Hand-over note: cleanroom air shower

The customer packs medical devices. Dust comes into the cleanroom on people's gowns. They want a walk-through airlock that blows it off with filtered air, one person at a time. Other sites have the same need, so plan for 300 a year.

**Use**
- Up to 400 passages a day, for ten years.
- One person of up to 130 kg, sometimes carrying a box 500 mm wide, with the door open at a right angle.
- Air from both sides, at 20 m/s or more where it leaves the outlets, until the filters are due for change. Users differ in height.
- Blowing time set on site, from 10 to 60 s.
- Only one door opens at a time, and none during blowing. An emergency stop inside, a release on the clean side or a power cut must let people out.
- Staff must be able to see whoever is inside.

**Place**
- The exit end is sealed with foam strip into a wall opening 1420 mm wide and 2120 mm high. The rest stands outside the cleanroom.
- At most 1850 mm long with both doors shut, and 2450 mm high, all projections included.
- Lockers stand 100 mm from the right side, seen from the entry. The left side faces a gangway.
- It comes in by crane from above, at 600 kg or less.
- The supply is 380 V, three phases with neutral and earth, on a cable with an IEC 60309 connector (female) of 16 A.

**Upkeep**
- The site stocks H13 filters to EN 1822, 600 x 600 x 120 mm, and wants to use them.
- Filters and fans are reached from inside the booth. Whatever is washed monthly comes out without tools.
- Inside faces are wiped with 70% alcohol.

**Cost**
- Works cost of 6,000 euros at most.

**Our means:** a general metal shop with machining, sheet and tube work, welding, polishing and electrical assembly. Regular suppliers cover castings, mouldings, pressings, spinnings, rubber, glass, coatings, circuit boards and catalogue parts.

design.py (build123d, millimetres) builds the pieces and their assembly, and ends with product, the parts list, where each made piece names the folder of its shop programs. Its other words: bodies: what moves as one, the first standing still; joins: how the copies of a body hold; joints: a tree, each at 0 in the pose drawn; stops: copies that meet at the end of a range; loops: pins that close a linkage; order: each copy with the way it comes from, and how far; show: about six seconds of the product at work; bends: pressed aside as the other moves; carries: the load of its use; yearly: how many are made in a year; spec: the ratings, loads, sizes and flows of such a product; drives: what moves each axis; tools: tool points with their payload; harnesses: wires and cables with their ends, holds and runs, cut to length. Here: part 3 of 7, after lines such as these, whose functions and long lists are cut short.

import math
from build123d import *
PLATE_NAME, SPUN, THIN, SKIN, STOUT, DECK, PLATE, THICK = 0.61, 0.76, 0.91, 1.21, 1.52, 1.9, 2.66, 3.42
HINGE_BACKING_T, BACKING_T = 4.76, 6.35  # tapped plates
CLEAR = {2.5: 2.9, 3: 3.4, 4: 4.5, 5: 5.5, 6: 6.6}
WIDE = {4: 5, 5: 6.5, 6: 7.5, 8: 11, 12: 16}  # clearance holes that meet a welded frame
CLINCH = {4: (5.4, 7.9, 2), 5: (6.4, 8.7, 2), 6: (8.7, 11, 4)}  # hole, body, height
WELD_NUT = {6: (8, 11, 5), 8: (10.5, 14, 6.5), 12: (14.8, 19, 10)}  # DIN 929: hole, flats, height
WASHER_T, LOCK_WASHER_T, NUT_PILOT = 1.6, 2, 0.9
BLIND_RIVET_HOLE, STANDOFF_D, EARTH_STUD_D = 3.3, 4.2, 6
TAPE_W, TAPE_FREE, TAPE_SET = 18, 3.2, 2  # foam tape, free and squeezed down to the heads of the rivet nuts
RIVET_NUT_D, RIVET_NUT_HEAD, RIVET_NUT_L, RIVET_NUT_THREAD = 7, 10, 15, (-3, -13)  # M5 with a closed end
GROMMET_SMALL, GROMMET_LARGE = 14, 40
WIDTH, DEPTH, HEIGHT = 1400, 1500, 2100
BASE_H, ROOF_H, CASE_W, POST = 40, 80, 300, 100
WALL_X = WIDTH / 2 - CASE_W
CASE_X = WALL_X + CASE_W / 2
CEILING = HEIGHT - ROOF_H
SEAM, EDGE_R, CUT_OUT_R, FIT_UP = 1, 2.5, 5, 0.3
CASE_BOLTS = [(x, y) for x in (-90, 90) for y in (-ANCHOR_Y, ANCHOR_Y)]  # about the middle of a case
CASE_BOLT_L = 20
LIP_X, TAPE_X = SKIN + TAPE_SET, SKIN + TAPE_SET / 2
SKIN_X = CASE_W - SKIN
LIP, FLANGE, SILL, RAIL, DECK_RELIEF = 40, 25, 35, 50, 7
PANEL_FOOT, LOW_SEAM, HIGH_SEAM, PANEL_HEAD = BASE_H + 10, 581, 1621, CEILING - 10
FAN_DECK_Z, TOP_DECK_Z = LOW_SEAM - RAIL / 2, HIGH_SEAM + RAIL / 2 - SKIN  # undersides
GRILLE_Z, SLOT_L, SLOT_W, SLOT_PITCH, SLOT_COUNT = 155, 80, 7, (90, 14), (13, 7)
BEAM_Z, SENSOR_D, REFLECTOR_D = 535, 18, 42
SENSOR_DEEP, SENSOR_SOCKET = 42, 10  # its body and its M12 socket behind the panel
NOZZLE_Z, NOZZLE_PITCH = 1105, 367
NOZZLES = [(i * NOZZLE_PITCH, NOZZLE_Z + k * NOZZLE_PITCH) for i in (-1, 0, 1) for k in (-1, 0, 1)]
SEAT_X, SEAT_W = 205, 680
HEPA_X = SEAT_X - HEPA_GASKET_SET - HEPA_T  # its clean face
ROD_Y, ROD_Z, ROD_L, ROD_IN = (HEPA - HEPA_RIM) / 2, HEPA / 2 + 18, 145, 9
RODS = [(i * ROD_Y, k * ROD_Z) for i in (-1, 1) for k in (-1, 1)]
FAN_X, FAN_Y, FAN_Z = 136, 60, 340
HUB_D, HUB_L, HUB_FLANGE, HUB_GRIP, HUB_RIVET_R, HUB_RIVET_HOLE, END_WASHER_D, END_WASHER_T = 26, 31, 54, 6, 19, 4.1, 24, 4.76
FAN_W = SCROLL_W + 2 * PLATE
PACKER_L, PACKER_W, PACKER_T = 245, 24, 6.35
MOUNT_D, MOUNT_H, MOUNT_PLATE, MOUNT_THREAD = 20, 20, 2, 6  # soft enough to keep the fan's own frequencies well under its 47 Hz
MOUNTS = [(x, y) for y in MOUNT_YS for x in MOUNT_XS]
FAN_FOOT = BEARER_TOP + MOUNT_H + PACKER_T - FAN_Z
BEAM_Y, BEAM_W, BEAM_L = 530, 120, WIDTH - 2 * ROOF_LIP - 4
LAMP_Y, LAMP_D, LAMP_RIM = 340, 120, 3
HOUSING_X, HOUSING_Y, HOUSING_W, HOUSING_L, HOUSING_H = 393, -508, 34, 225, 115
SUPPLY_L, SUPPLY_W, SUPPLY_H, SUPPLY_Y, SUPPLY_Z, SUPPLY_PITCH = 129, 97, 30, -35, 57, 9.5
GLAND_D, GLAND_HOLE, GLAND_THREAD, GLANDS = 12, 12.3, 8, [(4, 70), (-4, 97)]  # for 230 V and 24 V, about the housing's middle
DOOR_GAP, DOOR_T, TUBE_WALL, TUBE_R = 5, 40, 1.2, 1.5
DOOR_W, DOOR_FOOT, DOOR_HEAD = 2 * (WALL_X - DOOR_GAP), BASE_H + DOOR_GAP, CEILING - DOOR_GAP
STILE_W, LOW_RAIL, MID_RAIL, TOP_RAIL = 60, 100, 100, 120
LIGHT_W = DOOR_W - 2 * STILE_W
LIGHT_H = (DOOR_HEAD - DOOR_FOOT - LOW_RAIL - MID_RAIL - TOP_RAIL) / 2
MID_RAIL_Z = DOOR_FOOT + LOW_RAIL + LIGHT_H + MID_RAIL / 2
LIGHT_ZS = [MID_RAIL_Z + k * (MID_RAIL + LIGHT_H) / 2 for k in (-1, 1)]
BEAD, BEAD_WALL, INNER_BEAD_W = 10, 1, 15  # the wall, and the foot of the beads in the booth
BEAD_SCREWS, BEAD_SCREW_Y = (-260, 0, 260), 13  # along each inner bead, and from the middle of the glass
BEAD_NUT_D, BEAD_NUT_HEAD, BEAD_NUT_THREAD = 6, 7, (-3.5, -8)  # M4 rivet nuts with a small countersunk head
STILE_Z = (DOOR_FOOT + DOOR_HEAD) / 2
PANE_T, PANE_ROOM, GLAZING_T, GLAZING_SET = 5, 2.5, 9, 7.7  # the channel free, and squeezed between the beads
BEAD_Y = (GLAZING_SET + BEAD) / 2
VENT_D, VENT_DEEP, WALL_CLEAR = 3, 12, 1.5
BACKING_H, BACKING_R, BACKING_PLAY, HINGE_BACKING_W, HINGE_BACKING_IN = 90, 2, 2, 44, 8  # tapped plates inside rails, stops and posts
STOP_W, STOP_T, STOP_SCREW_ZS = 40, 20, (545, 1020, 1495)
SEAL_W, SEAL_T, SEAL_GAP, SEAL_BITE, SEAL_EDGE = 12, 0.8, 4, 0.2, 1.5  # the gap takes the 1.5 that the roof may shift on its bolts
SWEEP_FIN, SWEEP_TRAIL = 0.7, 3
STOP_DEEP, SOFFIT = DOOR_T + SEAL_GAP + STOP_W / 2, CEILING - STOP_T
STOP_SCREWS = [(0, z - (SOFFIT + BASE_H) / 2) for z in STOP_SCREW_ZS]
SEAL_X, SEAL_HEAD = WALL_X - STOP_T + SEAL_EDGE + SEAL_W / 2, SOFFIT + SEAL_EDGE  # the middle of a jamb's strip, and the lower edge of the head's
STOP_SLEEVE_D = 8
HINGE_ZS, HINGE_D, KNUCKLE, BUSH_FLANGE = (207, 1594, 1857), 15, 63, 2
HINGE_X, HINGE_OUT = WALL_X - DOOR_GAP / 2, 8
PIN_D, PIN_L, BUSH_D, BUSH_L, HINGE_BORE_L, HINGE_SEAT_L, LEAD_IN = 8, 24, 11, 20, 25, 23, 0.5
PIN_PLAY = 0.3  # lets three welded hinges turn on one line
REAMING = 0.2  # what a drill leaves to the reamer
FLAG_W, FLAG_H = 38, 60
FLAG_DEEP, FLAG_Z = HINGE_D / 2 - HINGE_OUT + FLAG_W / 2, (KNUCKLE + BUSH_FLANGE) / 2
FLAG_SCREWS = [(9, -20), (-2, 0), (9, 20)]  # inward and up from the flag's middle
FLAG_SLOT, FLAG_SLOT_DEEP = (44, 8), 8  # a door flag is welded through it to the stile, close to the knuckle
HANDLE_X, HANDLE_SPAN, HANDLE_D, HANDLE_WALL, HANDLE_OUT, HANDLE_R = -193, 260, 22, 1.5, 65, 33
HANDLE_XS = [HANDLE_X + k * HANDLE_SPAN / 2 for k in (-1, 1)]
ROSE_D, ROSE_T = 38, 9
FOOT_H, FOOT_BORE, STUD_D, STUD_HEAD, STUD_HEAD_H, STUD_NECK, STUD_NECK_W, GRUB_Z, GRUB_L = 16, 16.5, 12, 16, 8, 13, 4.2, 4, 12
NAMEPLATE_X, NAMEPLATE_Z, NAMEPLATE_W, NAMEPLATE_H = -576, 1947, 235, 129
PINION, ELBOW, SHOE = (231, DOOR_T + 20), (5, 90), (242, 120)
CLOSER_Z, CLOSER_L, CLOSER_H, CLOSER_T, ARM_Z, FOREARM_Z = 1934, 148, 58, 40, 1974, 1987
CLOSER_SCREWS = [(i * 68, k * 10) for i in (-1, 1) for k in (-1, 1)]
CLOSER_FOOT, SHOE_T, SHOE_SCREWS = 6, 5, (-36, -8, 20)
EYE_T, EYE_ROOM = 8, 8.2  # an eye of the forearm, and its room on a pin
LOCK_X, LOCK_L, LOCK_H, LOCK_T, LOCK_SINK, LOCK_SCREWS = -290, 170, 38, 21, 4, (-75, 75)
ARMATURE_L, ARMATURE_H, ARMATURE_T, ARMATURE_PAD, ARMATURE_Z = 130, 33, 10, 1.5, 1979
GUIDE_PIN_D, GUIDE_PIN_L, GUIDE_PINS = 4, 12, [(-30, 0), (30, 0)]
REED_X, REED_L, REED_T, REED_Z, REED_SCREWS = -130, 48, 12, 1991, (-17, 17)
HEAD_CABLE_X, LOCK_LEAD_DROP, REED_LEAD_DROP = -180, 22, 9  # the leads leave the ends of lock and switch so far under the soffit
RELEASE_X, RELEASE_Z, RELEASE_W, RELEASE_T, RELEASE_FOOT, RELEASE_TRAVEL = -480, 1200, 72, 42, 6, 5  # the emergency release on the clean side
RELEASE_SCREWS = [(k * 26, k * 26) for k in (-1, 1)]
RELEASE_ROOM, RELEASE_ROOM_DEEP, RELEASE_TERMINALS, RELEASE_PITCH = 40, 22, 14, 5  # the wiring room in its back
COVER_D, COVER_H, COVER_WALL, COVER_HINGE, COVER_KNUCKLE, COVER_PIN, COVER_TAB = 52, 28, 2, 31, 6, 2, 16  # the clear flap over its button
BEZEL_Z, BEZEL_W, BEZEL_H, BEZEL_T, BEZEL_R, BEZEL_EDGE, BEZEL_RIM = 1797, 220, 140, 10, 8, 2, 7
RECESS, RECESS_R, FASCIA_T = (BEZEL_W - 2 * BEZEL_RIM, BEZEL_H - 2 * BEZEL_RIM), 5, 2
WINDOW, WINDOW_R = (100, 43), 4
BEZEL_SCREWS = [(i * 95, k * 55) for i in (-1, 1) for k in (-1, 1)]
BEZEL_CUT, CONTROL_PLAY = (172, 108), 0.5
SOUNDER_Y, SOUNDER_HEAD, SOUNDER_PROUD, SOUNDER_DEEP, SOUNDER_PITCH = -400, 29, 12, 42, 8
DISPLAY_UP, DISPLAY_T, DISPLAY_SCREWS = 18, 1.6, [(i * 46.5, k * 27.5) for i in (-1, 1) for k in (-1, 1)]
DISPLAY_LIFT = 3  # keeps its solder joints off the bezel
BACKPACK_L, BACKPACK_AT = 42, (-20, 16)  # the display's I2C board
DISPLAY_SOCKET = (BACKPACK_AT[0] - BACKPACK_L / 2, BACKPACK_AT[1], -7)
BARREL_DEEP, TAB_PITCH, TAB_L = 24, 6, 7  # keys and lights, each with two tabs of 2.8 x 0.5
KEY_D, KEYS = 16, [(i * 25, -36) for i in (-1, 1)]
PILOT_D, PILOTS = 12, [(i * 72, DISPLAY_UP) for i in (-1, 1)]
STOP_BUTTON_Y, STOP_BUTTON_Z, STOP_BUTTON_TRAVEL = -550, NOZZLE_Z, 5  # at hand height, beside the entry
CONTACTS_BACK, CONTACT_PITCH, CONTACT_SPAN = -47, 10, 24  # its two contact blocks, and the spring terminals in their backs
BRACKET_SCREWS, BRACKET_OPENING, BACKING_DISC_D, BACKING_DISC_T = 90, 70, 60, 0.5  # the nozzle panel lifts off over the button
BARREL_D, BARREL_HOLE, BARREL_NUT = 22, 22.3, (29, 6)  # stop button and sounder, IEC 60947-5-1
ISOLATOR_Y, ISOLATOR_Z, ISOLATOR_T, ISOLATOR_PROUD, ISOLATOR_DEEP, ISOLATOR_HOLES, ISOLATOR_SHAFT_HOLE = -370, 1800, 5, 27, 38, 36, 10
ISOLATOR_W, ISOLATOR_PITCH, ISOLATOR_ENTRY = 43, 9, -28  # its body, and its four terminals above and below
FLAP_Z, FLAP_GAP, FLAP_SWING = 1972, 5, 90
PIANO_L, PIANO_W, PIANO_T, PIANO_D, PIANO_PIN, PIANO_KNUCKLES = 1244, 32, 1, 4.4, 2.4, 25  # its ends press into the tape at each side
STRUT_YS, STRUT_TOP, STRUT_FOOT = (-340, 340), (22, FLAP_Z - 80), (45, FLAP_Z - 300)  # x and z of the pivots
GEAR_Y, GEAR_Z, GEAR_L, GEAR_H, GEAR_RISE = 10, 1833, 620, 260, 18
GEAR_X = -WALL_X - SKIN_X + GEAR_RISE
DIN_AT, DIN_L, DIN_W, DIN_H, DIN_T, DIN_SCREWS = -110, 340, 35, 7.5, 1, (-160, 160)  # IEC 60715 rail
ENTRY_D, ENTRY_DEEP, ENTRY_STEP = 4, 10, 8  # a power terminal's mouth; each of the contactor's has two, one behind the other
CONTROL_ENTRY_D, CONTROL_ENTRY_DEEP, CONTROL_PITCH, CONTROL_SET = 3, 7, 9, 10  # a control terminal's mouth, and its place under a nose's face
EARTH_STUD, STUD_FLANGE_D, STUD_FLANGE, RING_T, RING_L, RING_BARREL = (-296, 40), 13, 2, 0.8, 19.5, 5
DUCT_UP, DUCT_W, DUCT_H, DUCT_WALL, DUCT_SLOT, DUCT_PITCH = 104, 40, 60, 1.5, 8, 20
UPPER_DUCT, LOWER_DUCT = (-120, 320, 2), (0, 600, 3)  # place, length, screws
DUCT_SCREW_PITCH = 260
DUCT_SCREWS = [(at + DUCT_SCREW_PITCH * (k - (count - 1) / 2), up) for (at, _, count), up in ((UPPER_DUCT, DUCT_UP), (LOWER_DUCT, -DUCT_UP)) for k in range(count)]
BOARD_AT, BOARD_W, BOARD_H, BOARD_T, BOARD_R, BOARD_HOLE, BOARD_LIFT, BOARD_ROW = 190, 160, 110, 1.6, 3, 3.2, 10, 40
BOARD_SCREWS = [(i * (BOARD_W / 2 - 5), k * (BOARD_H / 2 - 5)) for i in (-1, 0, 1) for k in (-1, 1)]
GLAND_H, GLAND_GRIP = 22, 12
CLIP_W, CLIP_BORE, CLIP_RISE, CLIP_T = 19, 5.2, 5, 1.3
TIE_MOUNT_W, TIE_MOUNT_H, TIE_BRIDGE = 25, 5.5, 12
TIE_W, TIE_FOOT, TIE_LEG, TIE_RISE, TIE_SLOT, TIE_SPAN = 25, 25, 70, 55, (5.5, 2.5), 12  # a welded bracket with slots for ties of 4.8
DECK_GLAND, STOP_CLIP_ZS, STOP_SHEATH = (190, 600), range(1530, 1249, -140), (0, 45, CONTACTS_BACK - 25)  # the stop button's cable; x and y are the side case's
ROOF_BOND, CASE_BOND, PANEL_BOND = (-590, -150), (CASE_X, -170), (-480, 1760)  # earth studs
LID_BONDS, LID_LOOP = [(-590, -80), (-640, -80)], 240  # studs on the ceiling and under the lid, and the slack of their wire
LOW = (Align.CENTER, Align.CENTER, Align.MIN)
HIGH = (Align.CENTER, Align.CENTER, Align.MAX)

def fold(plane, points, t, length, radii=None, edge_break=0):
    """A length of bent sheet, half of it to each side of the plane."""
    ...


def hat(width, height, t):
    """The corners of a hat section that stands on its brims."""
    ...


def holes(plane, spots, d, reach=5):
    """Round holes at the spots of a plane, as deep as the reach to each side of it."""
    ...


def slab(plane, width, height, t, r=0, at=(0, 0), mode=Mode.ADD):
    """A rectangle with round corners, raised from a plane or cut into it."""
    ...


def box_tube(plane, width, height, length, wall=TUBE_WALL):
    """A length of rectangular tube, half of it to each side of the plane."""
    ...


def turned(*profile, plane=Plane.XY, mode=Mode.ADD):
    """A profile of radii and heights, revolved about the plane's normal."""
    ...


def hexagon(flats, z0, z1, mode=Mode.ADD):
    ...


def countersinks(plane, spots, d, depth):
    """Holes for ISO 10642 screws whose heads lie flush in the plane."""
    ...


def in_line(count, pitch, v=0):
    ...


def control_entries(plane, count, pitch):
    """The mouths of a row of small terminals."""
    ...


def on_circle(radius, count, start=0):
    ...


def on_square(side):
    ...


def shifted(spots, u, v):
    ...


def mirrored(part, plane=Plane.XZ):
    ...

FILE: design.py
def make_upright_bead():
    with BuildPart() as bead:
        box_tube(Plane.XY, BEAD, BEAD, LIGHT_H - 2 * BEAD - 0.4, BEAD_WALL)
    return bead.part


def inner_bead(length, off_centre=0):
    """An angle along x. Its foot is screwed flat onto the rivet nuts at z = 0, and its leg presses the glazing channel at y = 0."""
    with BuildPart() as bead:
        fold(Plane.YZ, [(0, BEAD), (0, 0), (INNER_BEAD_W, 0)], STOUT, length)
        holes(Plane.XY, [(x + off_centre, BEAD_SCREW_Y - GLAZING_SET / 2) for x in BEAD_SCREWS], WIDE[4])
    return bead.part


def make_inner_cross_bead():
    return inner_bead(LIGHT_W - 0.4)


def make_left_inner_bead():
    """Upright, on the left as seen from the booth."""
    return inner_bead(LIGHT_H - 2 * BEAD - 0.4, STILE_Z - MID_RAIL_Z)


def make_right_inner_bead():
    return mirrored(make_left_inner_bead(), Plane.YZ)


def make_pane():
    with BuildPart() as pane:
        Box(LIGHT_W - 2 * PANE_ROOM, PANE_T, LIGHT_H - 2 * PANE_ROOM)
    return pane.part


def make_glazing_channel():
    with BuildPart() as channel:
        Box(LIGHT_W, GLAZING_T, LIGHT_H)
        Box(LIGHT_W - 2 * BEAD, GLAZING_T, LIGHT_H - 2 * BEAD, mode=Mode.SUBTRACT)
        add(make_pane(), mode=Mode.SUBTRACT)
    return channel.part


def make_sign(sign):
    with BuildPart() as plate:
        slab(Plane.XY, sign[2], sign[3], 1, 5)
    return plate.part


def make_door_sweep():
    """Its thin fin trails on the floor; it is drawn so, and a little into it."""
    tip = -DOOR_GAP - SEAL_BITE
    with BuildPart() as strip:
        with BuildSketch(Plane.YZ):
            Polygon((0, 0), (-SWEEP_TRAIL, tip), (SWEEP_FIN - SWEEP_TRAIL, tip), (SWEEP_FIN, 0), align=None)
        extrude(amount=DOOR_W / 2, both=True)
        Box(DOOR_W, SEAL_W, SEAL_T, align=HIGH)
    return strip.part

def make_handle():
    """The door's face is z = 0."""
    half = HANDLE_SPAN / 2
    with BuildPart() as handle:
        with BuildLine(Plane.XZ) as path:
            FilletPolyline((-half, ROSE_T), (-half, HANDLE_OUT), (half, HANDLE_OUT), (half, ROSE_T), radius=HANDLE_R)
        with BuildSketch(Plane.XY.offset(ROSE_T)):
            with Locations((-half, 0)):
                Circle(HANDLE_D / 2)
                Circle(HANDLE_D / 2 - HANDLE_WALL, mode=Mode.SUBTRACT)
        sweep(path=path.line)
    return handle.part


def handle_foot(bore):
    """A rose with a spigot that enters the tube."""
    spigot, rim = HANDLE_D / 2 - HANDLE_WALL - 0.15, ROSE_D / 2
    turned((bore / 2, 0), (rim - 0.3, 0), (rim, 0.3), (rim, ROSE_T - 2), (rim - 3, ROSE_T), (spigot, ROSE_T), (spigot, FOOT_H - LEAD_IN), (spigot - LEAD_IN, FOOT_H), (bore / 2, FOOT_H))


def make_outer_handle_foot():
    with BuildPart() as foot:
        handle_foot(6)
    return foot.part


def make_inner_handle_foot():
    with BuildPart() as foot:
        handle_foot(FOOT_BORE)
        holes(Plane.YZ.offset(ROSE_D / 2), [(0, GRUB_Z)], 4, ROSE_D / 2)
    return foot.part


def make_handle_stud():
    """Its sleeve keeps the rail from crushing; the inner handle's set screw enters the groove in its head."""
    bore, head, end = CLEAR[6] / 2, STUD_HEAD / 2, TUBE_WALL - DOOR_T
    with BuildPart() as stud:
        turned((bore, end), (STUD_D / 2 - 0.3, end), (STUD_D / 2, end + 0.3), (STUD_D / 2, 0), (head, 0), (head, STUD_HEAD_H - 0.5), (head - 0.5, STUD_HEAD_H), (bore, STUD_HEAD_H))
        with Locations((0, 0, GRUB_Z - STUD_NECK_W / 2)):
            add(make_washer(STUD_NECK, STUD_HEAD, STUD_NECK_W), mode=Mode.SUBTRACT)
    return stud.part


def make_hinge_pin():
    r, pin = HINGE_D / 2, (PIN_D - PIN_PLAY) / 2
    with BuildPart() as knuckle:
        turned((0, -KNUCKLE), (r - 1, -KNUCKLE), (r, 1 - KNUCKLE), (r, 0), (pin, 0), (pin, PIN_L - 2), (pin - 1, PIN_L), (0, PIN_L))
    return knuckle.part


def make_hinge_socket():
    r, seat, drilled = HINGE_D / 2, BUSH_D / 2, (BUSH_D - REAMING) / 2
    point = HINGE_BORE_L + drilled / math.tan(math.radians(70))
    with BuildPart() as knuckle:
        turned((0, 0), (r - 0.3, 0), (r, 0.3), (r, KNUCKLE - 1), (r - 1, KNUCKLE), (0, KNUCKLE))
        turned((0, 0), (seat + LEAD_IN, 0), (seat, LEAD_IN), (seat, HINGE_SEAT_L), (drilled, HINGE_SEAT_L), (drilled, HINGE_BORE_L), (0, point), mode=Mode.SUBTRACT)
    return knuckle.part


def make_hinge_bush():
    bore, flange, seat = PIN_D / 2, HINGE_D / 2 - 0.5, BUSH_D / 2 + 0.02  # pressed into the socket
    with BuildPart() as bush:
        turned((bore, LEAD_IN - BUSH_FLANGE), (bore + LEAD_IN, -BUSH_FLANGE), (flange, -BUSH_FLANGE), (flange, 0), (seat, 0), (seat, BUSH_L - 1), (seat - 0.4, BUSH_L), (bore, BUSH_L))
    return bush.part


def hinge_flag():
    slab(Plane.XY, FLAG_W, FLAG_H, THICK, 1)


def make_door_flag():
    """Welded to the stile round its slot and along its far edge. The two welds take the hinge's pull as a couple, each beside a corner of the tube."""
    with BuildPart() as flag:
        hinge_flag()
        with BuildSketch():
            with Locations((FLAG_SLOT_DEEP - FLAG_DEEP, 0)):
                SlotOverall(*FLAG_SLOT, rotation=90)
        extrude(amount=THICK, mode=Mode.SUBTRACT)
    return flag.part


def make_post_flag():
    with BuildPart() as flag:
        hinge_flag()
        countersinks(Plane.XY.offset(THICK), FLAG_SCREWS, 4, THICK)
    return flag.part


def make_hinge_backing():
    with BuildPart() as backing:
        slab(Plane.XY, HINGE_BACKING_W, 2 * FLAG_H, -HINGE_BACKING_T, BACKING_R, (HINGE_BACKING_IN, 0))
        holes(Plane.XY, FLAG_SCREWS, 4)
    return backing.part


def make_jamb_stop():
    with BuildPart() as stop:
        box_tube(Plane.XY, STOP_T, STOP_W, SOFFIT - BASE_H - SEAM)
        holes(Plane.YZ.offset(-STOP_T / 2), STOP_SCREWS, WIDE[4])
        holes(Plane.YZ.offset(STOP_T / 2), STOP_SCREWS, STOP_SLEEVE_D + 0.2)
    return stop.part


def make_jamb_sleeve():
    """Keeps a jamb screw from crushing the stop."""
    return make_washer(WIDE[4], STOP_SLEEVE_D, STOP_T - TUBE_WALL)


def head_fittings():
    """Thread size and places, along the head stop, of the screws of closer shoe, lock and reed switch."""
    return {5: [(SHOE[0] + x, 0) for x in SHOE_SCREWS], 4: [(LOCK_X + x, 0) for x in LOCK_SCREWS], 3: [(REED_X + x, 0) for x in REED_SCREWS]}


def make_head_stop():
    with BuildPart() as stop:
        box_tube(Plane.YZ, STOP_W, STOP_T, 2 * (WALL_X - SEAM))
        for d, spots in head_fittings().items():
            holes(Plane.XY.offset(-STOP_T / 2), spots, d + WALL_CLEAR)
        holes(Plane.XY, [(HEAD_CABLE_X, 0)], GROMMET_SMALL, STOP_T)
    return stop.part


def make_head_backing():
    with BuildPart() as backing:
        slab(Plane.XY, 2 * (WALL_X - SEAM - BACKING_PLAY), STOP_W - 2 * BACKING_PLAY, BACKING_T, BACKING_R)
        for d, spots in head_fittings().items():
            holes(Plane.XY, spots, d, BACKING_T)
        holes(Plane.XY, [(HEAD_CABLE_X, 0)], GROMMET_SMALL + 7, BACKING_T)
    return backing.part


def lip_strip(plane, length, plugged=False):
    """A V of silicone that opens along the plane's x, soft enough for the closer to fold.

    Its foot lies on y = 0. Free, its lip stands 8 high; it is drawn a little into the shut door.
    """
    half, tip = SEAL_W / 2, -SEAL_GAP - SEAL_BITE
    hollow = [] if plugged else [(half, tip + SEAL_T), (2 * SEAL_T - half, -SEAL_T), (half, -SEAL_T)]
    with BuildSketch(plane) as section:
        Polygon((half, 0), (-half, 0), (-half, -2 * SEAL_T), (half, tip), *hollow, align=None)
    extrude(section.sketch, length / 2, both=True)


def make_door_seal():
    """Up a jamb stop. It opens toward the hinges, so that the hinge stile sweeps it flat from root to tip."""
    with BuildPart() as seal:
        lip_strip(Plane.XY, SEAL_HEAD - BASE_H)
    return seal.part


def make_head_seal():
    """Across the head stop. Its ends are plugged with soft sponge, and the jambs' strips butt under them."""
    across = Plane(origin=(0, 0, 0), x_dir=(0, 0, -1), z_dir=(1, 0, 0))
    with BuildPart() as seal:
        lip_strip(across, 2 * SEAL_X + SEAL_W)
        for x in (-SEAL_X, SEAL_X):
            lip_strip(across.offset(x), SEAL_W, plugged=True)
    return seal.part


# ---------------------------------------------------------------- Closers, locks and door switches

ARM_L, FOREARM_L = math.dist(PINION, ELBOW), math.dist(SHOE, ELBOW)


def make_closer_body():
    """About its pinion; it seats on the door at -y."""
    with BuildPart() as body:
        Box(CLOSER_L - 24, CLOSER_T, CLOSER_H)
        fillet(body.edges().filter_by(Axis.X).group_by(Axis.Y)[-1], 10)
        slab(Plane.XZ.offset(CLOSER_T / 2), CLOSER_L, 36, -CLOSER_FOOT, 4)
        holes(Plane.XZ.offset(CLOSER_T / 2), CLOSER_SCREWS, CLEAR[5], CLOSER_FOOT)
        holes(Plane.XY, [(0, 0)], 14.1, CLOSER_H)
        holes(Plane.YZ.offset(CLOSER_L / 2 - 12), [(8, -10), (8, 10)], 6, 2)  # the two speed screws
    return body.part


def make_closer_arm():
    """The pinion with the main arm along +x, and the elbow's pin."""
    low, high = CLOSER_Z - CLOSER_H / 2 - ARM_Z - 0.1, CLOSER_Z + CLOSER_H / 2 - ARM_Z + 0.1
    under, over = (FOREARM_Z - ARM_Z + k * EYE_ROOM / 2 for k in (-1, 1))
    with BuildPart() as arm:
        with BuildSketch():
            Circle(13)
            Polygon((0, -11), (ARM_L, -8), (ARM_L, 8), (0, 11), align=None)
            with Locations((ARM_L, 0)):
                Circle(9)
        extrude(amount=3, both=True)
        turned((0, low - 7), (8, low - 7), (10, low), (7, low), (7, high), (9, high), (9, 3), (6, 7), (0, 7))
        turned((0, 0), (7, 0), (7, under), (4, under), (4, over), (6, over), (5, over + 1.9), (0, over + 1.9), plane=Plane(origin=(ARM_L, 0, 0)))
    return arm.part


def make_closer_forearm():
    """From the shoe along +x: a tube, a lock nut and a threaded rod, with an eye at each end."""
    with BuildPart() as forearm:
        turned((0, 6), (4, 6), (5.5, 14), (5.5, 130), (7, 130), (7, 136), (3.5, 136), (3.5, FOREARM_L - 6), (0, FOREARM_L - 6), plane=Plane.YZ)
        with Locations((0, 0), (FOREARM_L, 0)):
            Cylinder(9, EYE_T)
            Cylinder(4.05, EYE_T, mode=Mode.SUBTRACT)
    return forearm.part


def make_entry_closer_shoe():
    """About its pivot, under the soffit."""
    eye, row = FOREARM_Z - SOFFIT, STOP_DEEP - SHOE[1]
    with BuildPart() as shoe:
        with BuildSketch():
            Polygon((-48, row - 16), (32, row - 16), (32, row + 20), (12, 12), (-12, 12), (-48, row + 20), align=None)
        extrude(amount=-SHOE_T)
        countersinks(Plane(origin=(0, row, -SHOE_T), x_dir=(1, 0, 0), z_dir=(0, 0, -1)), [(x, 0) for x in SHOE_SCREWS], 5, SHOE_T)
        Cylinder(7, -eye - EYE_ROOM / 2, align=HIGH)
        holes(Plane.XY, [(0, 0)], 6, -eye)
    return shoe.part


def make_exit_closer_shoe():
    return mirrored(make_entry_closer_shoe())


def make_pivot_screw():
    """Its shoulder seats at z = 0."""
    with BuildPart() as screw:
        turned((0, 0), (4, 0), (4, EYE_ROOM), (6.5, EYE_ROOM), (6.5, 12), (0, 12))
        shank(6, 8)
        hexagon(4, 9, 12, Mode.SUBTRACT)
    return screw.part


def make_lock_magnet():
    with BuildPart() as magnet:
        Box(LOCK_L, LOCK_T, LOCK_H, align=HIGH)
        holes(Plane.XY, [(x, 0) for x in LOCK_SCREWS], CLEAR[4], LOCK_H)
        holes(Plane.XY.offset(-LOCK_H), [(x, 0) for x in LOCK_SCREWS], 8, LOCK_SINK)
    return magnet.part


def make_lock_armature():
    """It rocks on a rubber pad to lie flat on the magnet; two pins keep it from turning."""
    with BuildPart() as armature:
        slab(Plane.XY, ARMATURE_L, ARMATURE_H, ARMATURE_T, 2)
        countersinks(Plane.XY.offset(ARMATURE_T), [(0, 0)], 6, ARMATURE_T)
        with Locations(*GUIDE_PINS):
            Cylinder(GUIDE_PIN_D / 2, GUIDE_PIN_L, align=HIGH)
    return armature.part


def make_reed_case():
    with BuildPart() as case:
        slab(Plane.XY, REED_L, REED_T, REED_T, 2)
        holes(Plane.XY, [(x, 0) for x in REED_SCREWS], CLEAR[3], REED_T)
    return case.part


def make_release_box():
    with BuildPart() as box:
        slab(Plane.XY, RELEASE_W, RELEASE_W, RELEASE_T, 6)
        fillet(box.edges().group_by(Axis.Z)[-1], 2)
        holes(Plane.XY, RELEASE_SCREWS, CLEAR[4], RELEASE_T)
        holes(Plane.XY.offset(RELEASE_T), RELEASE_SCREWS, 10, RELEASE_T - RELEASE_FOOT)
        slab(Plane.XY, RELEASE_ROOM, RELEASE_ROOM, RELEASE_ROOM_DEEP, 6, mode=Mode.SUBTRACT)
        slab(Plane.XY.offset(RELEASE_TERMINALS), 2 * RELEASE_PITCH + 2, 9, RELEASE_ROOM_DEEP - RELEASE_TERMINALS)
        control_entries(Plane.XY.offset(RELEASE_TERMINALS), 2, RELEASE_PITCH)
        holes(Plane.XY.offset(RELEASE_T), [(0, 0)], 18.2, RELEASE_TRAVEL + 12)
        with Locations((COVER_HINGE, 0, RELEASE_T + COVER_KNUCKLE / 2)):
            Cylinder(COVER_PIN / 2, COVER_TAB + 4, rotation=(90, 0, 0))
            with GridLocations(0, COVER_TAB + 4.4, 1, 2):
                Box(COVER_KNUCKLE - 1, 4, COVER_KNUCKLE)  # the cover's lugs
    return box.part


def make_release_cover():
    """Hangs over the button from its hinge at +x, and falls shut; the box's face is z = 0."""
    r, knuckle = COVER_D / 2, COVER_KNUCKLE / 2
    with BuildPart() as cover:
        Cylinder(r, COVER_H, align=LOW)
        fillet(cover.edges().group_by(Axis.Z)[-1], COVER_WALL)
        with BuildSketch(Plane.XZ):
            Polygon((r - COVER_WALL, 0), (COVER_HINGE + knuckle, 0), (COVER_HINGE + knuckle, COVER_KNUCKLE), (r - COVER_WALL, COVER_KNUCKLE), align=None)
            fillet(vertices().sort_by_distance((COVER_HINGE + knuckle, 0))[0], knuckle)
            with Locations((COVER_HINGE, knuckle)):
                Circle(COVER_PIN / 2 + 0.1, mode=Mode.SUBTRACT)
        extrude(amount=COVER_TAB / 2, both=True)
        Cylinder(r - COVER_WALL, COVER_H - COVER_WALL, align=LOW, mode=Mode.SUBTRACT)
    return cover.part


def make_release_button():
    """The box's face is z = 0."""
    with BuildPart() as button:
        turned((0, -12), (9, -12), (9, 9), (20, 9), (20, 24), (0, 24))
        fillet(button.edges().group_by(Axis.Z)[-1], 8)
    return button.part


# ---------------------------------------------------------------- Controls; each seats on its panel at z = 0


def control_holes():
    holes(Plane.XY, KEYS, KEY_D + CONTROL_PLAY, BEZEL_T)
    holes(Plane.XY, PILOTS, PILOT_D + CONTROL_PLAY, BEZEL_T)


def make_bezel():
    with BuildPart() as bezel:
        slab(Plane.XY, BEZEL_W, BEZEL_H, BEZEL_T, BEZEL_R)
        chamfer(bezel.edges().group_by(Axis.Z)[-1], BEZEL_EDGE)
        slab(Plane.XY.offset(BEZEL_T), *RECESS, -FASCIA_T, RECESS_R, mode=Mode.SUBTRACT)
        slab(Plane.XY, *WINDOW, BEZEL_T, WINDOW_R, (0, DISPLAY_UP), Mode.SUBTRACT)
        control_holes()
        holes(Plane.XY, BEZEL_SCREWS, 4, BEZEL_T)
        holes(Plane.XY, shifted(DISPLAY_SCREWS, 0, DISPLAY_UP), 2.5, BEZEL_T)
    return bezel.part


def make_fascia():
    with BuildPart() as fascia:
        slab(Plane.XY, RECESS[0] - 1, RECESS[1] - 1, FASCIA_T, RECESS_R)
        control_holes()
    return fascia.part


def make_display_board():
    with BuildPart() as board:
        Box(98, 60, DISPLAY_T, align=HIGH)
        slab(Plane.XY, BACKPACK_L, 19, -10.5, at=BACKPACK_AT)
        slab(Plane.YZ.offset(DISPLAY_SOCKET[0]), 10, 4.7, 4.5, at=DISPLAY_SOCKET[1:], mode=Mode.SUBTRACT)  # JST PH socket, four poles
        holes(Plane.XY, DISPLAY_SCREWS, 3)
    return board.part


def make_display_screen():
    with BuildPart() as screen:
        Box(96.8, 39.5, 7.6, align=LOW)
        slab(Plane.XY.offset(7.6), 77, 25.2, -0.5, mode=Mode.SUBTRACT)
    return screen.part


def make_panel_barrel(d, head, proud):
    """A key or a signal lamp: a chamfered head on a threaded barrel, with two tabs."""
    with BuildPart() as barrel:
        turned((0, -BARREL_DEEP), (d / 2, -BARREL_DEEP), (d / 2, 0), (head / 2, 0), (head / 2, proud / 2), (head / 2 - proud / 2, proud), (0, proud))
        with Locations((0, 0, -BARREL_DEEP)):
            with GridLocations(TAB_PITCH, 0, 2, 1):
                Box(0.5, 2.8, TAB_L, align=HIGH)
    return barrel.part


def make_sounder():
    with BuildPart() as sounder:
        Cylinder(SOUNDER_HEAD / 2, SOUNDER_PROUD, align=LOW)
        chamfer(sounder.edges().group_by(Axis.Z)[-1], 1.5)
        Cylinder(BARREL_D / 2, SOUNDER_DEEP, align=HIGH)
        holes(Plane.XY.offset(SOUNDER_PROUD), [(0, 0), *on_circle(7, 6)], 3, 3)  # sound outlets
        control_entries(Plane.XY.offset(-SOUNDER_DEEP), 2, SOUNDER_PITCH)
    return sounder.part


def make_beam_sensor():
    with BuildPart() as sensor:
        turned((0, -SENSOR_DEEP), (SENSOR_D / 2, -SENSOR_DEEP), (SENSOR_D / 2, 15), (SENSOR_D / 2 - 1, 16), (0, 16))
        hexagon(24, 0, 4)
        turned((4.5, 0), (6, 0), (6, -SENSOR_SOCKET), (4.5, -SENSOR_SOCKET), plane=Plane.XY.offset(-SENSOR_DEEP))  # M12 socket, IEC 61076-2-101
        with Locations((0, 0, -SENSOR_DEEP)):
            with PolarLocations(2.5, 4, 45):
                Cylinder(0.5, SENSOR_SOCKET - 1, align=HIGH)
    return sensor.part


def make_reflector():
    with BuildPart() as reflector:
        Cylinder(REFLECTOR_D / 2, 5, align=LOW)
        chamfer(reflector.edges().group_by(Axis.Z)[-1], 1.5)
    return reflector.part


def make_stop_button_body():
    with BuildPart() as body:
        Cylinder(14.75, 11, align=LOW)
        fillet(body.edges().group_by(Axis.Z)[-1], 1.2)
        Cylinder(BARREL_D / 2, 13, align=HIGH)
        holes(Plane.XY.offset(11), [(0, 0)], 18.2, STOP_BUTTON_TRAVEL + 5)
    return body.part


def make_stop_button_head():
    with BuildPart() as head:
        with Locations((0, 0, 20)):
            Cylinder(20, 19, align=LOW)
        fillet(head.edges().group_by(Axis.Z)[-1], 9.5)
        with Locations((0, 0, 6)):
            Cylinder(9, 14, align=LOW)
    return head.part


def make_stop_button_contacts():
    with BuildPart() as contacts:
        slab(Plane.XY.offset(-13), 29.5, 29.5, -6, 2)
        with Locations((0, 0, -19)):
            with GridLocations(CONTACT_PITCH, 0, 2, 1):
                Box(9.7, 38, -19 - CONTACTS_BACK, align=HIGH)
        for k in (-1, 1):
            control_entries(Plane(origin=(0, k * CONTACT_SPAN / 2, CONTACTS_BACK)), 2, CONTACT_PITCH)
    return contacts.part


def make_isolator_plate():
    with BuildPart() as plate:
        slab(Plane.XY, 48, 48, ISOLATOR_T, 3)
        holes(Plane.XY, on_square(ISOLATOR_HOLES), CLEAR[4])
        holes(Plane.XY, [(0, 0)], 6.1)
    return plate.part


def make_isolator_knob():
    with BuildPart() as knob:
        turned((0, -12), (3, -12), (3, -1), (4.5, -1), (4.5, -0.1), (3, -0.1), (3, 5.1), (14, 5.1), (13, 11), (0, 11))
        slab(Plane.XY.offset(ISOLATOR_PROUD), 9, 34, -18, 3)
    return knob.part


def make_isolator_body():
    with BuildPart() as body:
        slab(Plane.XY, ISOLATOR_W, ISOLATOR_W, -ISOLATOR_DEEP, 4)
        for k in (-1, 1):
            holes(Plane.XZ.offset(k * ISOLATOR_W / 2), in_line(4, ISOLATOR_PITCH, ISOLATOR_ENTRY), ENTRY_D, ENTRY_DEEP)
            holes(Plane.XY.offset(-ISOLATOR_DEEP), in_line(4, ISOLATOR_PITCH, k * (ISOLATOR_W - ENTRY_DEEP) / 2), 6, 4)  # their screws
        holes(Plane.XY, on_square(ISOLATOR_HOLES), 4, 12)
        holes(Plane.XY, [(0, 0)], 6.1, 12)
    return body.part


def make_gear_plate():
    """Its face is z = 0, and its brims are welded to the outer skin."""
    with BuildPart() as plate:
        fold(Plane.YZ, shifted(hat(GEAR_H, GEAR_RISE, STOUT), 0, -GEAR_RISE), STOUT, GEAR_L)
        holes(Plane.XY, [(DIN_AT + x, 0) for x in DIN_SCREWS], CLINCH[5][0])
        holes(Plane.XY, shifted(BOARD_SCREWS, BOARD_AT, 0), STANDOFF_D)
        holes(Plane.XY, [EARTH_STUD], EARTH_STUD_D)
        holes(Plane.XY, DUCT_SCREWS, CLINCH[4][0])
    return plate.part


def make_din_rail():
    corners = [(-DIN_W / 2, DIN_H - DIN_T), (-13.5, DIN_H - DIN_T), (-13.5, 0), (13.5, 0), (13.5, DIN_H - DIN_T), (DIN_W / 2, DIN_H - DIN_T)]
    with BuildPart() as rail:
        fold(Plane.YZ, corners, DIN_T, DIN_L, [0.8] * 4)
        holes(Plane.XY, [(x, 0) for x in DIN_SCREWS], CLEAR[5])
    return rail.part


def make_rail_device(width, height, depth, nose, shoulder, poles, mouths=1, controls=0):
    """A device whose claws grip the rail; the rail's face is z = 0.

    Each pole has a screw terminal at +y and -y, with a mouth for each wire. The control terminals lie under the nose.
    """
    with BuildPart() as device:
        slab(Plane.XY.offset(-5.5), width, height, shoulder + 5.5)
        slab(Plane.XY, width, nose, depth)
        Box(width, DIN_W - 1.2, 5.5, align=HIGH, mode=Mode.SUBTRACT)
        Box(width, DIN_W + 0.2, 1.1, align=HIGH, mode=Mode.SUBTRACT)
        with Locations((0, 0, shoulder)):
            with GridLocations(width / poles, (height + nose) / 2, poles, 2):
                Cylinder(min(3, width / 3), 8, mode=Mode.SUBTRACT)
        for k in range(mouths):
            for side in (-1, 1):
                holes(Plane.XZ.offset(side * height / 2), in_line(poles, width / poles, shoulder / 2 - k * ENTRY_STEP), ENTRY_D, ENTRY_DEEP)
        if controls:
            control_entries(Plane.XZ.offset(nose / 2).shift_origin((0, -nose / 2, depth - CONTROL_SET)), controls, CONTROL_PITCH)
            holes(Plane.XY.offset(depth), in_line(controls, CONTROL_PITCH, 5 - nose / 2), 5, 4)  # their screws
    return device.part


def make_control_board():
    with BuildPart() as board:
        slab(Plane.XY, BOARD_W, BOARD_H, BOARD_T, BOARD_R)
        holes(Plane.XY, BOARD_SCREWS, BOARD_HOLE)
    return board.part


def make_duct(duct):
    """Slotted trunking along x. Its cover catches in a groove in each wall."""
    _, length, screws = duct
    with BuildPart() as trunking:
        Box(length, DUCT_W, DUCT_H, align=LOW)
        slab(Plane.XY.offset(DUCT_WALL), length, DUCT_W - 2 * DUCT_WALL, DUCT_H, mode=Mode.SUBTRACT)
        with Locations((0, 0, DUCT_H - 4)):
            with GridLocations(0, DUCT_W, 1, 2):
                Box(length, 1.2, 2, mode=Mode.SUBTRACT)
        with Locations((0, 0, 5)):
            with GridLocations(DUCT_PITCH, 0, length // DUCT_PITCH, 1):
                Box(DUCT_SLOT, DUCT_W, DUCT_H, align=LOW, mode=Mode.SUBTRACT)
        with GridLocations(DUCT_SCREW_PITCH, 0, screws, 1):
            Cylinder(WIDE[4] / 2, 2 * DUCT_WALL, mode=Mode.SUBTRACT)
    return trunking.part


def make_duct_cover(duct):
    wall = DUCT_W / 2
    half = [(wall, 0), (wall, -3.05), (wall - 0.5, -3.05), (wall, -4.9), (wall + 1.2, -4.9), (wall + 1.2, 1.2)]
    with BuildPart() as cover:
        with BuildSketch(Plane.YZ):
            Polygon(*half, *[(-y, z) for y, z in half[::-1]], align=None)
        extrude(amount=duct[1] / 2, both=True)
    return cover.part


def make_cable_clip():
    """Grips one cable that runs along x; drawn latched."""
    with BuildPart() as clip:
        slab(Plane.XY, CLIP_W, CLIP_W, CLIP_T, 2)
        slab(Plane.YZ.offset(-4), CLIP_BORE + 2 * CLIP_T, CLIP_RISE + CLIP_BORE / 2 + CLIP_T, 8, 2, (0, (CLIP_RISE + CLIP_BORE / 2 + CLIP_T) / 2))
        holes(Plane.YZ, [(0, CLIP_RISE)], CLIP_BORE)
    return clip.part


def make_tie_mount():
    """A tie passes under its bridge either way."""
    with BuildPart() as mount:
        slab(Plane.XY, TIE_MOUNT_W, TIE_MOUNT_W, 2, 2)
        slab(Plane.XY, TIE_BRIDGE, TIE_BRIDGE, TIE_MOUNT_H, 1.5)
        with Locations((0, 0, 2)):
            with PolarLocations(0, 2, angular_range=180):
                Box(TIE_BRIDGE, TIE_SLOT[0], 2, align=LOW, mode=Mode.SUBTRACT)
    return mount.part


def make_tie_bracket():
    """Its foot lies on z = 0. A cable lies on the leg's face x = 0, along it or across, and is tied through two of the four slots."""
    with BuildPart() as bracket:
        fold(Plane.XZ, [(0, TIE_LEG), (0, 0), (TIE_FOOT, 0)], STOUT, TIE_W)
        fillet(bracket.edges().filter_by(Axis.X).group_by(Axis.Z)[-1], CUT_OUT_R)
        with BuildSketch(Plane.YZ):
            with Locations((0, TIE_RISE)):
                with PolarLocations(TIE_SPAN / 2, 4):
                    SlotOverall(*TIE_SLOT, rotation=90)
        extrude(amount=STOUT, mode=Mode.SUBTRACT)
    return bracket.part


def make_gland(cable):
    """Drawn tightened on its cable."""
    r = GLAND_D / 2
    with BuildPart() as gland:
        turned((0, -GLAND_THREAD), (r, -GLAND_THREAD), (r, 5.5), (8.35, 5.5), (8.35, 16), (r, GLAND_H), (0, GLAND_H))
        hexagon(15, 0, 3.5)
        holes(Plane.XY, [(0, 0)], cable, GLAND_H)
    return gland.part


def make_blanking_plug():
    with BuildPart() as plug:
        Cylinder(GLAND_D / 2, GLAND_THREAD, align=HIGH)
        hexagon(15, 0, 3.5)
    return plug.part


def make_grommet(hole, bore, flange, t):
    with BuildPart() as grommet:
        rim = flange / 2
        turned((bore / 2, -2), (rim, -2), (rim, 0), (hole / 2, 0), (hole / 2, t), (rim, t), (rim, t + 2), (bore / 2, t + 2))
        fillet(grommet.edges().filter_by(GeomType.CIRCLE).group_by(SortBy.RADIUS)[0], 0.4)
        fillet(grommet.edges().filter_by(GeomType.CIRCLE).group_by(SortBy.RADIUS)[-1], 0.8)
    return grommet.part


# ---------------------------------------------------------------- Standard fastenings


def shank(d, length):
    turned((0, -length), (0.38 * d, -length), (d / 2, 0.12 * d - length), (d / 2, 0), (0, 0))


def make_button_screw(d, length):
    """ISO 7380"""
    head, key = {4: (7.6, 2.5), 5: (9.5, 3), 6: (10.5, 4)}[d]
    with BuildPart() as screw:
        turned((0, 0), (head / 2, 0), (head / 2, 0.08 * d), (0.45 * head, 0.22 * d), (0.24 * head, 0.55 * d), (0, 0.55 * d))
        shank(d, length)
        hexagon(key, 0.1 * d, d, Mode.SUBTRACT)
    return screw.part


def make_cap_screw(d, length):
    """ISO 4762"""
    head, key = {4: (7, 3), 5: (8.5, 4), 6: (10, 5)}[d]
    with BuildPart() as screw:
        Cylinder(head / 2, d, align=LOW)
        shank(d, length)
        hexagon(key, 0.45 * d, d, Mode.SUBTRACT)
    return screw.part


def make_sunk_screw(d, length):
    """ISO 10642"""
    with BuildPart() as screw:
        Cone(d / 2, 1.12 * d, 0.62 * d, align=HIGH)
        shank(d, length)
        hexagon({4: 2.5, 5: 3, 6: 4}[d], -0.4 * d, 0, Mode.SUBTRACT)
    return screw.part


def pan_head(head, high):
    turned((0, 0), (head / 2, 0), (head / 2, 0.5 * high), (0.3 * head, high), (0, high))
    with Locations((0, 0, high)):
        with PolarLocations(0, 2, angular_range=180):
            Box(0.5 * head, 0.12 * head, high, mode=Mode.SUBTRACT)


def make_pan_screw(d, length):
    """ISO 7045"""
    with BuildPart() as screw:
        pan_head(*{2.5: (5, 2.1), 3: (5.6, 2.4)}[d])
        shank(d, length)
    return screw.part


def make_tapping_screw(d, length):
    with BuildPart() as screw:
        pan_head(1.9 * d, 0.83 * d)
        turned((0, -length), (0.1 * d, -length), (d / 2, 0.8 * d - length), (d / 2, 0), (0, 0))
    return screw.part


def make_case_bolt():
    """ISO 4017"""
    with BuildPart() as bolt:
        hexagon(13, 0, 5.3)
        shank(8, CASE_BOLT_L)
    return bolt.part


def make_clamp_rod():
    with BuildPart() as rod:
        shank(6, ROD_L)
    return rod.part


def make_stud(d, length):
    with BuildPart() as stud:
        Cylinder(d / 2, length, align=LOW)
    return stud.part


def make_weld_stud():
    """An earthing stud, whose flange is the seat of the ring terminal's eye."""
    with BuildPart() as stud:
        add(make_stud(EARTH_STUD_D, 16))
        Cylinder(STUD_FLANGE_D / 2, STUD_FLANGE, align=LOW)
    return stud.part


def make_nut(d, flats, high):
    with BuildPart() as nut:
        hexagon(flats, 0, high)
        holes(Plane.XY, [(0, 0)], d, high)
    return nut.part


def make_lock_nut(d):
    """ISO 7040 and ISO 10511, with a nylon insert"""
    flats, body, high = {4: (7, 3.2, 5), 6: (10, 5.2, 7)}[d]
    with BuildPart() as nut:
        add(make_nut(d, flats, body))
        turned((d / 2, body), (0.47 * flats, body), (0.4 * flats, high), (d / 2, high))
    return nut.part


def make_weld_nut(d):
    hole, flats, high = WELD_NUT[d]
    with BuildPart() as nut:
        hexagon(flats, 0, high)
        Cylinder(hole / 2 - 0.05, NUT_PILOT, align=HIGH)
        holes(Plane.XY, [(0, 0)], d, high)
    return nut.part


def make_washer(bore, outside, t):
    with BuildPart() as washer:
        Cylinder(outside / 2, t, align=LOW)
        Cylinder(bore / 2, t, align=LOW, mode=Mode.SUBTRACT)
    return washer.part

def make_clinch_nut(d):
    hole, body, high = CLINCH[d]
    with BuildPart() as nut:
        turned((d / 2, -NUT_PILOT), (hole / 2, -NUT_PILOT), (hole / 2, 0), (body / 2, 0), (body / 2, high), (d / 2, high))
    return nut.part


def make_rivet_nut(grip):
    """As set; its head lies on z = 0."""
    r, head, floor = RIVET_NUT_D / 2, RIVET_NUT_HEAD / 2, RIVET_NUT_THREAD[1]
    with BuildPart() as nut:
        turned((0, TAPE_SET), (head, TAPE_SET), (head, 0), (r, 0), (r, -grip), (r + 1, -grip), (r + 1, -grip - 1), (r, -grip - 1.6), (r, -RIVET_NUT_L), (0, -RIVET_NUT_L))
        holes(Plane.XY, [(0, 0)], 5, -floor)
    return nut.part


def make_bead_nut():
    """As set; its head lies flush with z = 0."""
    r, head, end = BEAD_NUT_D / 2, BEAD_NUT_HEAD / 2, BEAD_NUT_THREAD[1]
    with BuildPart() as nut:
        turned((2, 0), (head, 0), (r, r - head), (r, -TUBE_WALL), (r + 1, -TUBE_WALL), (r + 1, -TUBE_WALL - 1), (r, -TUBE_WALL - 1.6), (r, end), (2, end))
    return nut.part


def make_set_screw():
    """ISO 4026"""
    with BuildPart() as screw:
        shank(4, GRUB_L)
        hexagon(2, -2.5, 0, Mode.SUBTRACT)
    return screw.part


def make_blind_rivet(grip):
    with BuildPart() as rivet:
        turned((0, 0.4), (1, 0.4), (1, 1.3), (2.2, 1.1), (3.35, 0.45), (3.35, 0), (1.6, 0), (1.6, -grip), (2.3, -grip - 0.8), (1.7, -grip - 3.2), (0, -grip - 4))
    return rivet.part


def make_hub_rivet():
    with BuildPart() as rivet:
        with BuildSketch(Plane.XZ):
            with BuildLine():
                RadiusArc((0, 2.4), (3.5, 0), 3.8)
                Polyline((3.5, 0), (2, 0), (2, -HUB_GRIP), (3.5, -HUB_GRIP))
                RadiusArc((3.5, -HUB_GRIP), (0, -HUB_GRIP - 2.4), 3.8)
                Line((0, -HUB_GRIP - 2.4), (0, 2.4))
            make_face()
        revolve(axis=Axis.Z)
    return rivet.part


def make_ring_terminal():
    with BuildPart() as terminal:
        Cylinder(6, RING_T, align=LOW)
        slab(Plane.XY, 5, 16, RING_T, at=(0, -8))
        slab(Plane.XY, RING_BARREL, 9, RING_BARREL, 1, (0, 4.5 - RING_L))
        holes(Plane.XY, [(0, 0)], 6.4)
    return terminal.part


# ---------------------------------------------------------------- Places; the right case comes before the left, the entry before the exit

X, Y, Z = Vector(1, 0, 0), Vector(0, 1, 0), Vector(0, 0, 1)
RIGHT, LEFT = CASES = [Rot(0, 0, turn) * Pos(WALL_X, 0, 0) for turn in (0, 180)]
ENDS = (-1, 1)


def aim(point, z=Z, x=None):
    """A place at the point, with the piece's z and x along the given ways."""
    return Location(Plane(origin=point, z_dir=z, x_dir=x if x is not None else Y if abs(z.X) > 0.9 else X))


def within(frames, *places):
    return [frame * place for frame in frames for place in places]


def spread(frames, spots, z=0, way=Z):
    """Places at the spots of each frame's XY plane."""
    return within(frames, *[aim((*spot, z), way) for spot in spots])


def door_point(end, x, deep, z):
    return Vector(x, end * (DEPTH / 2 - deep), z)


def on_doors(spots, z=Z, x=X):
    """Places at both doors, from spots (x, depth, height) and ways as they are at the entry."""
    return [aim(door_point(e, *spot), Vector(z.X, -e * z.Y, z.Z), Vector(x.X, -e * x.Y, x.Z)) for e in ENDS for spot in spots]


def turned_over(*spots):
    """Places at both doors for pieces that go on the exit upside down."""
    return [aim(door_point(e, *spot), Z * -e) for e in ENDS for spot in spots]


def turned_round(*spots):
    """Places at both doors for pieces that keep their +y toward the booth."""
    return [aim(door_point(e, *spot), Z, X * -e) for e in ENDS for spot in spots]


def bead_places(deep, spots):
    return turned_round(*[(x, deep, z + up) for z in LIGHT_ZS for x, up in spots])


ORIGIN = [(0, 0)]
BOLT_SPOTS = [spot for x in (CASE_X, -CASE_X) for spot in shifted(CASE_BOLTS, x, 0)]
FLOOR_TOP, ROOF_FLOOR, ROOF_TOP = [Pos(0, 0, BASE_H)], [Pos(0, 0, CEILING)], [Pos(0, 0, HEIGHT)]
FANS = within(CASES, Pos(FAN_X, FAN_Y, FAN_Z))
MOTORS = within(FANS, aim((0, 0, 0), Y, -X))
INLETS = within(FANS, aim((0, FAN_W, 0), Y))
MOUNT_PLACES = spread(FANS, MOUNTS, FAN_FOOT - PACKER_T - MOUNT_H)
JETS = within(CASES, *[aim((0, y, z), -X, Z) for y, z in NOZZLES])
HEPAS = within(CASES, Pos(HEPA_X, 0, NOZZLE_Z))
ROD_FEET = within(CASES, *[aim((SEAT_X, y, NOZZLE_Z + z), -X) for y, z in RODS])
BAR_TOP = SEAT_X - HEPA_X + STOUT
PREFILTERS = within(CASES, Pos(SKIN, 0, GRILLE_Z))
# What each panel rib lies beside, and the way from there: the lower rails of the nozzle bay and the upper bay, and the piano hinge
RIB_EDGES = [(LOW_SEAM + RAIL / 2, 1), (HIGH_SEAM + RAIL / 2, 1), (FLAP_Z - PIANO_W / 2, -1)]
FLAP = [LEFT * Pos(0, 0, FLAP_Z)]
STRUT_WAY = Vector(STRUT_FOOT[0] - STRUT_TOP[0], 0, STRUT_FOOT[1] - STRUT_TOP[1])
STRUT_TOPS, STRUT_FEET = [[LEFT * aim((x, y, z), Y, STRUT_WAY * k) for y in STRUT_YS] for (x, z), k in ((STRUT_TOP, 1), (STRUT_FOOT, -1))]
STRUT_ASIDE = EYE_ROOM / 2 + WELD_NUT[6][2]  # from a gas spring's axis to its brackets
LAMPS = spread(ROOF_FLOOR, [(0, e * LAMP_Y) for e in ENDS])
HOUSING = [Pos(HOUSING_X, HOUSING_Y, HEIGHT)]
SUPPLY = within(HOUSING, aim((HOUSING_W / 2 - STOUT, SUPPLY_Y, SUPPLY_Z), -X))
NAMEPLATE = [aim((NAMEPLATE_X, -DEPTH / 2, NAMEPLATE_Z), -Y)]
BEZEL = [aim((-WALL_X, 0, BEZEL_Z), X)]
DISPLAY = spread(BEZEL, [(0, DISPLAY_UP)], -DISPLAY_LIFT)
RELEASE = [aim((RELEASE_X, DEPTH / 2, RELEASE_Z), Y, Z)]
SENSOR = [aim((-WALL_X, 0, BEAM_Z), X)]
BRACKET = [aim((-WALL_X - LIP_X, STOP_BUTTON_Y, STOP_BUTTON_Z), X)]
STOP_BUTTON = spread(BRACKET, ORIGIN, BACKING_DISC_T)
DECK_GLANDS = within(CASES, Pos(*DECK_GLAND, TOP_DECK_Z + SKIN))
RELEASE_CONDUIT = [Pos(RELEASE_X, DEPTH / 2, RELEASE_Z)]
SOUNDER = [aim((-WALL_X, SOUNDER_Y, BEZEL_Z), X)]
ISOLATOR = [aim((-WIDTH / 2, ISOLATOR_Y, ISOLATOR_Z), -X, -Y)]
GEAR = [aim((GEAR_X, GEAR_Y, GEAR_Z), X)]
BOARD = spread(GEAR, [(BOARD_AT, 0)], BOARD_LIFT - STOUT)
OUTER_BEAD, INNER_BEAD = DOOR_T / 2 - BEAD_Y, (DOOR_T + GLAZING_SET) / 2
CROSS_BEADS = [(0, k * (LIGHT_H - BEAD) / 2) for k in (-1, 1)]
UPRIGHT_BEADS = [(k * (LIGHT_W - BEAD) / 2, 0) for k in (-1, 1)]
# Each rivet nut of a light's inner beads: x and height about the light's middle, and the way that its head looks
LIGHT_NUTS = [(along, k * LIGHT_H / 2, Z * -k) for k in (-1, 1) for along in BEAD_SCREWS]
LIGHT_NUTS += [(k * LIGHT_W / 2, along + STILE_Z - MID_RAIL_Z, X * -k) for k in (-1, 1) for along in BEAD_SCREWS]
BEAD_NUTS = [aim(door_point(e, x, DOOR_T / 2 + BEAD_SCREW_Y, z + up), way) for e in ENDS for x, up, way in LIGHT_NUTS for z in LIGHT_ZS]
STILE_XS = [k * (DOOR_W - STILE_W) / 2 for k in (-1, 1)]
INNER_FEET = on_doors([(x, DOOR_T, MID_RAIL_Z) for x in HANDLE_XS], Y, -Z)
POST_FLAGS = on_doors([(WALL_X, FLAG_DEEP, z - FLAG_Z) for z in HINGE_ZS], -X, Y)
SOCKETS = on_doors([(HINGE_X, -HINGE_OUT, z + BUSH_FLANGE / 2) for z in HINGE_ZS])
JAMB_SCREWS = [aim(door_point(e, k * (WALL_X - STOP_T), STOP_DEEP, z), X * -k) for k in (1, -1) for e in ENDS for z in STOP_SCREW_ZS]
SOFFITS = on_doors([(0, STOP_DEEP, SOFFIT)], -Z)
ARMATURES = on_doors([(LOCK_X, DOOR_T, ARMATURE_Z)], Y)
REED_MAGNETS = on_doors([(REED_X, DOOR_T, REED_Z)], Y)
DUCTS = spread(GEAR, [(UPPER_DUCT[0], DUCT_UP), (LOWER_DUCT[0], -DUCT_UP)])
ROOF_DECK, GEAR_DECK = CEILING + SKIN, TOP_DECK_Z + SKIN  # the faces that cables lie on
BEAM_TIES = [aim((x, e * BEAM_Y, ROOF_DECK), -Z, Y * e) for e in ENDS for x, y in BOLT_SPOTS if y * e > 0]
BONDS = [Pos(*ROOF_BOND, ROOF_DECK), Pos(*CASE_BOND, GEAR_DECK), aim((-WALL_X - SKIN, *PANEL_BOND), -X)]
BONDS += [aim((*LID_BONDS[0], ROOF_DECK), Z, -X), aim((*LID_BONDS[1], HEIGHT - SKIN), -Z)]
RINGS = within(GEAR, aim(EARTH_STUD, Z, -X)) + spread(BONDS, ORIGIN, STUD_FLANGE)
CASE_ROOF, SKIN_FACE, FLAP_BACK = CEILING - SKIN, -WALL_X - SKIN_X, -WALL_X - SKIN  # inside the left case
DOORS, SIDES = ("entry", "exit"), ("right", "left")
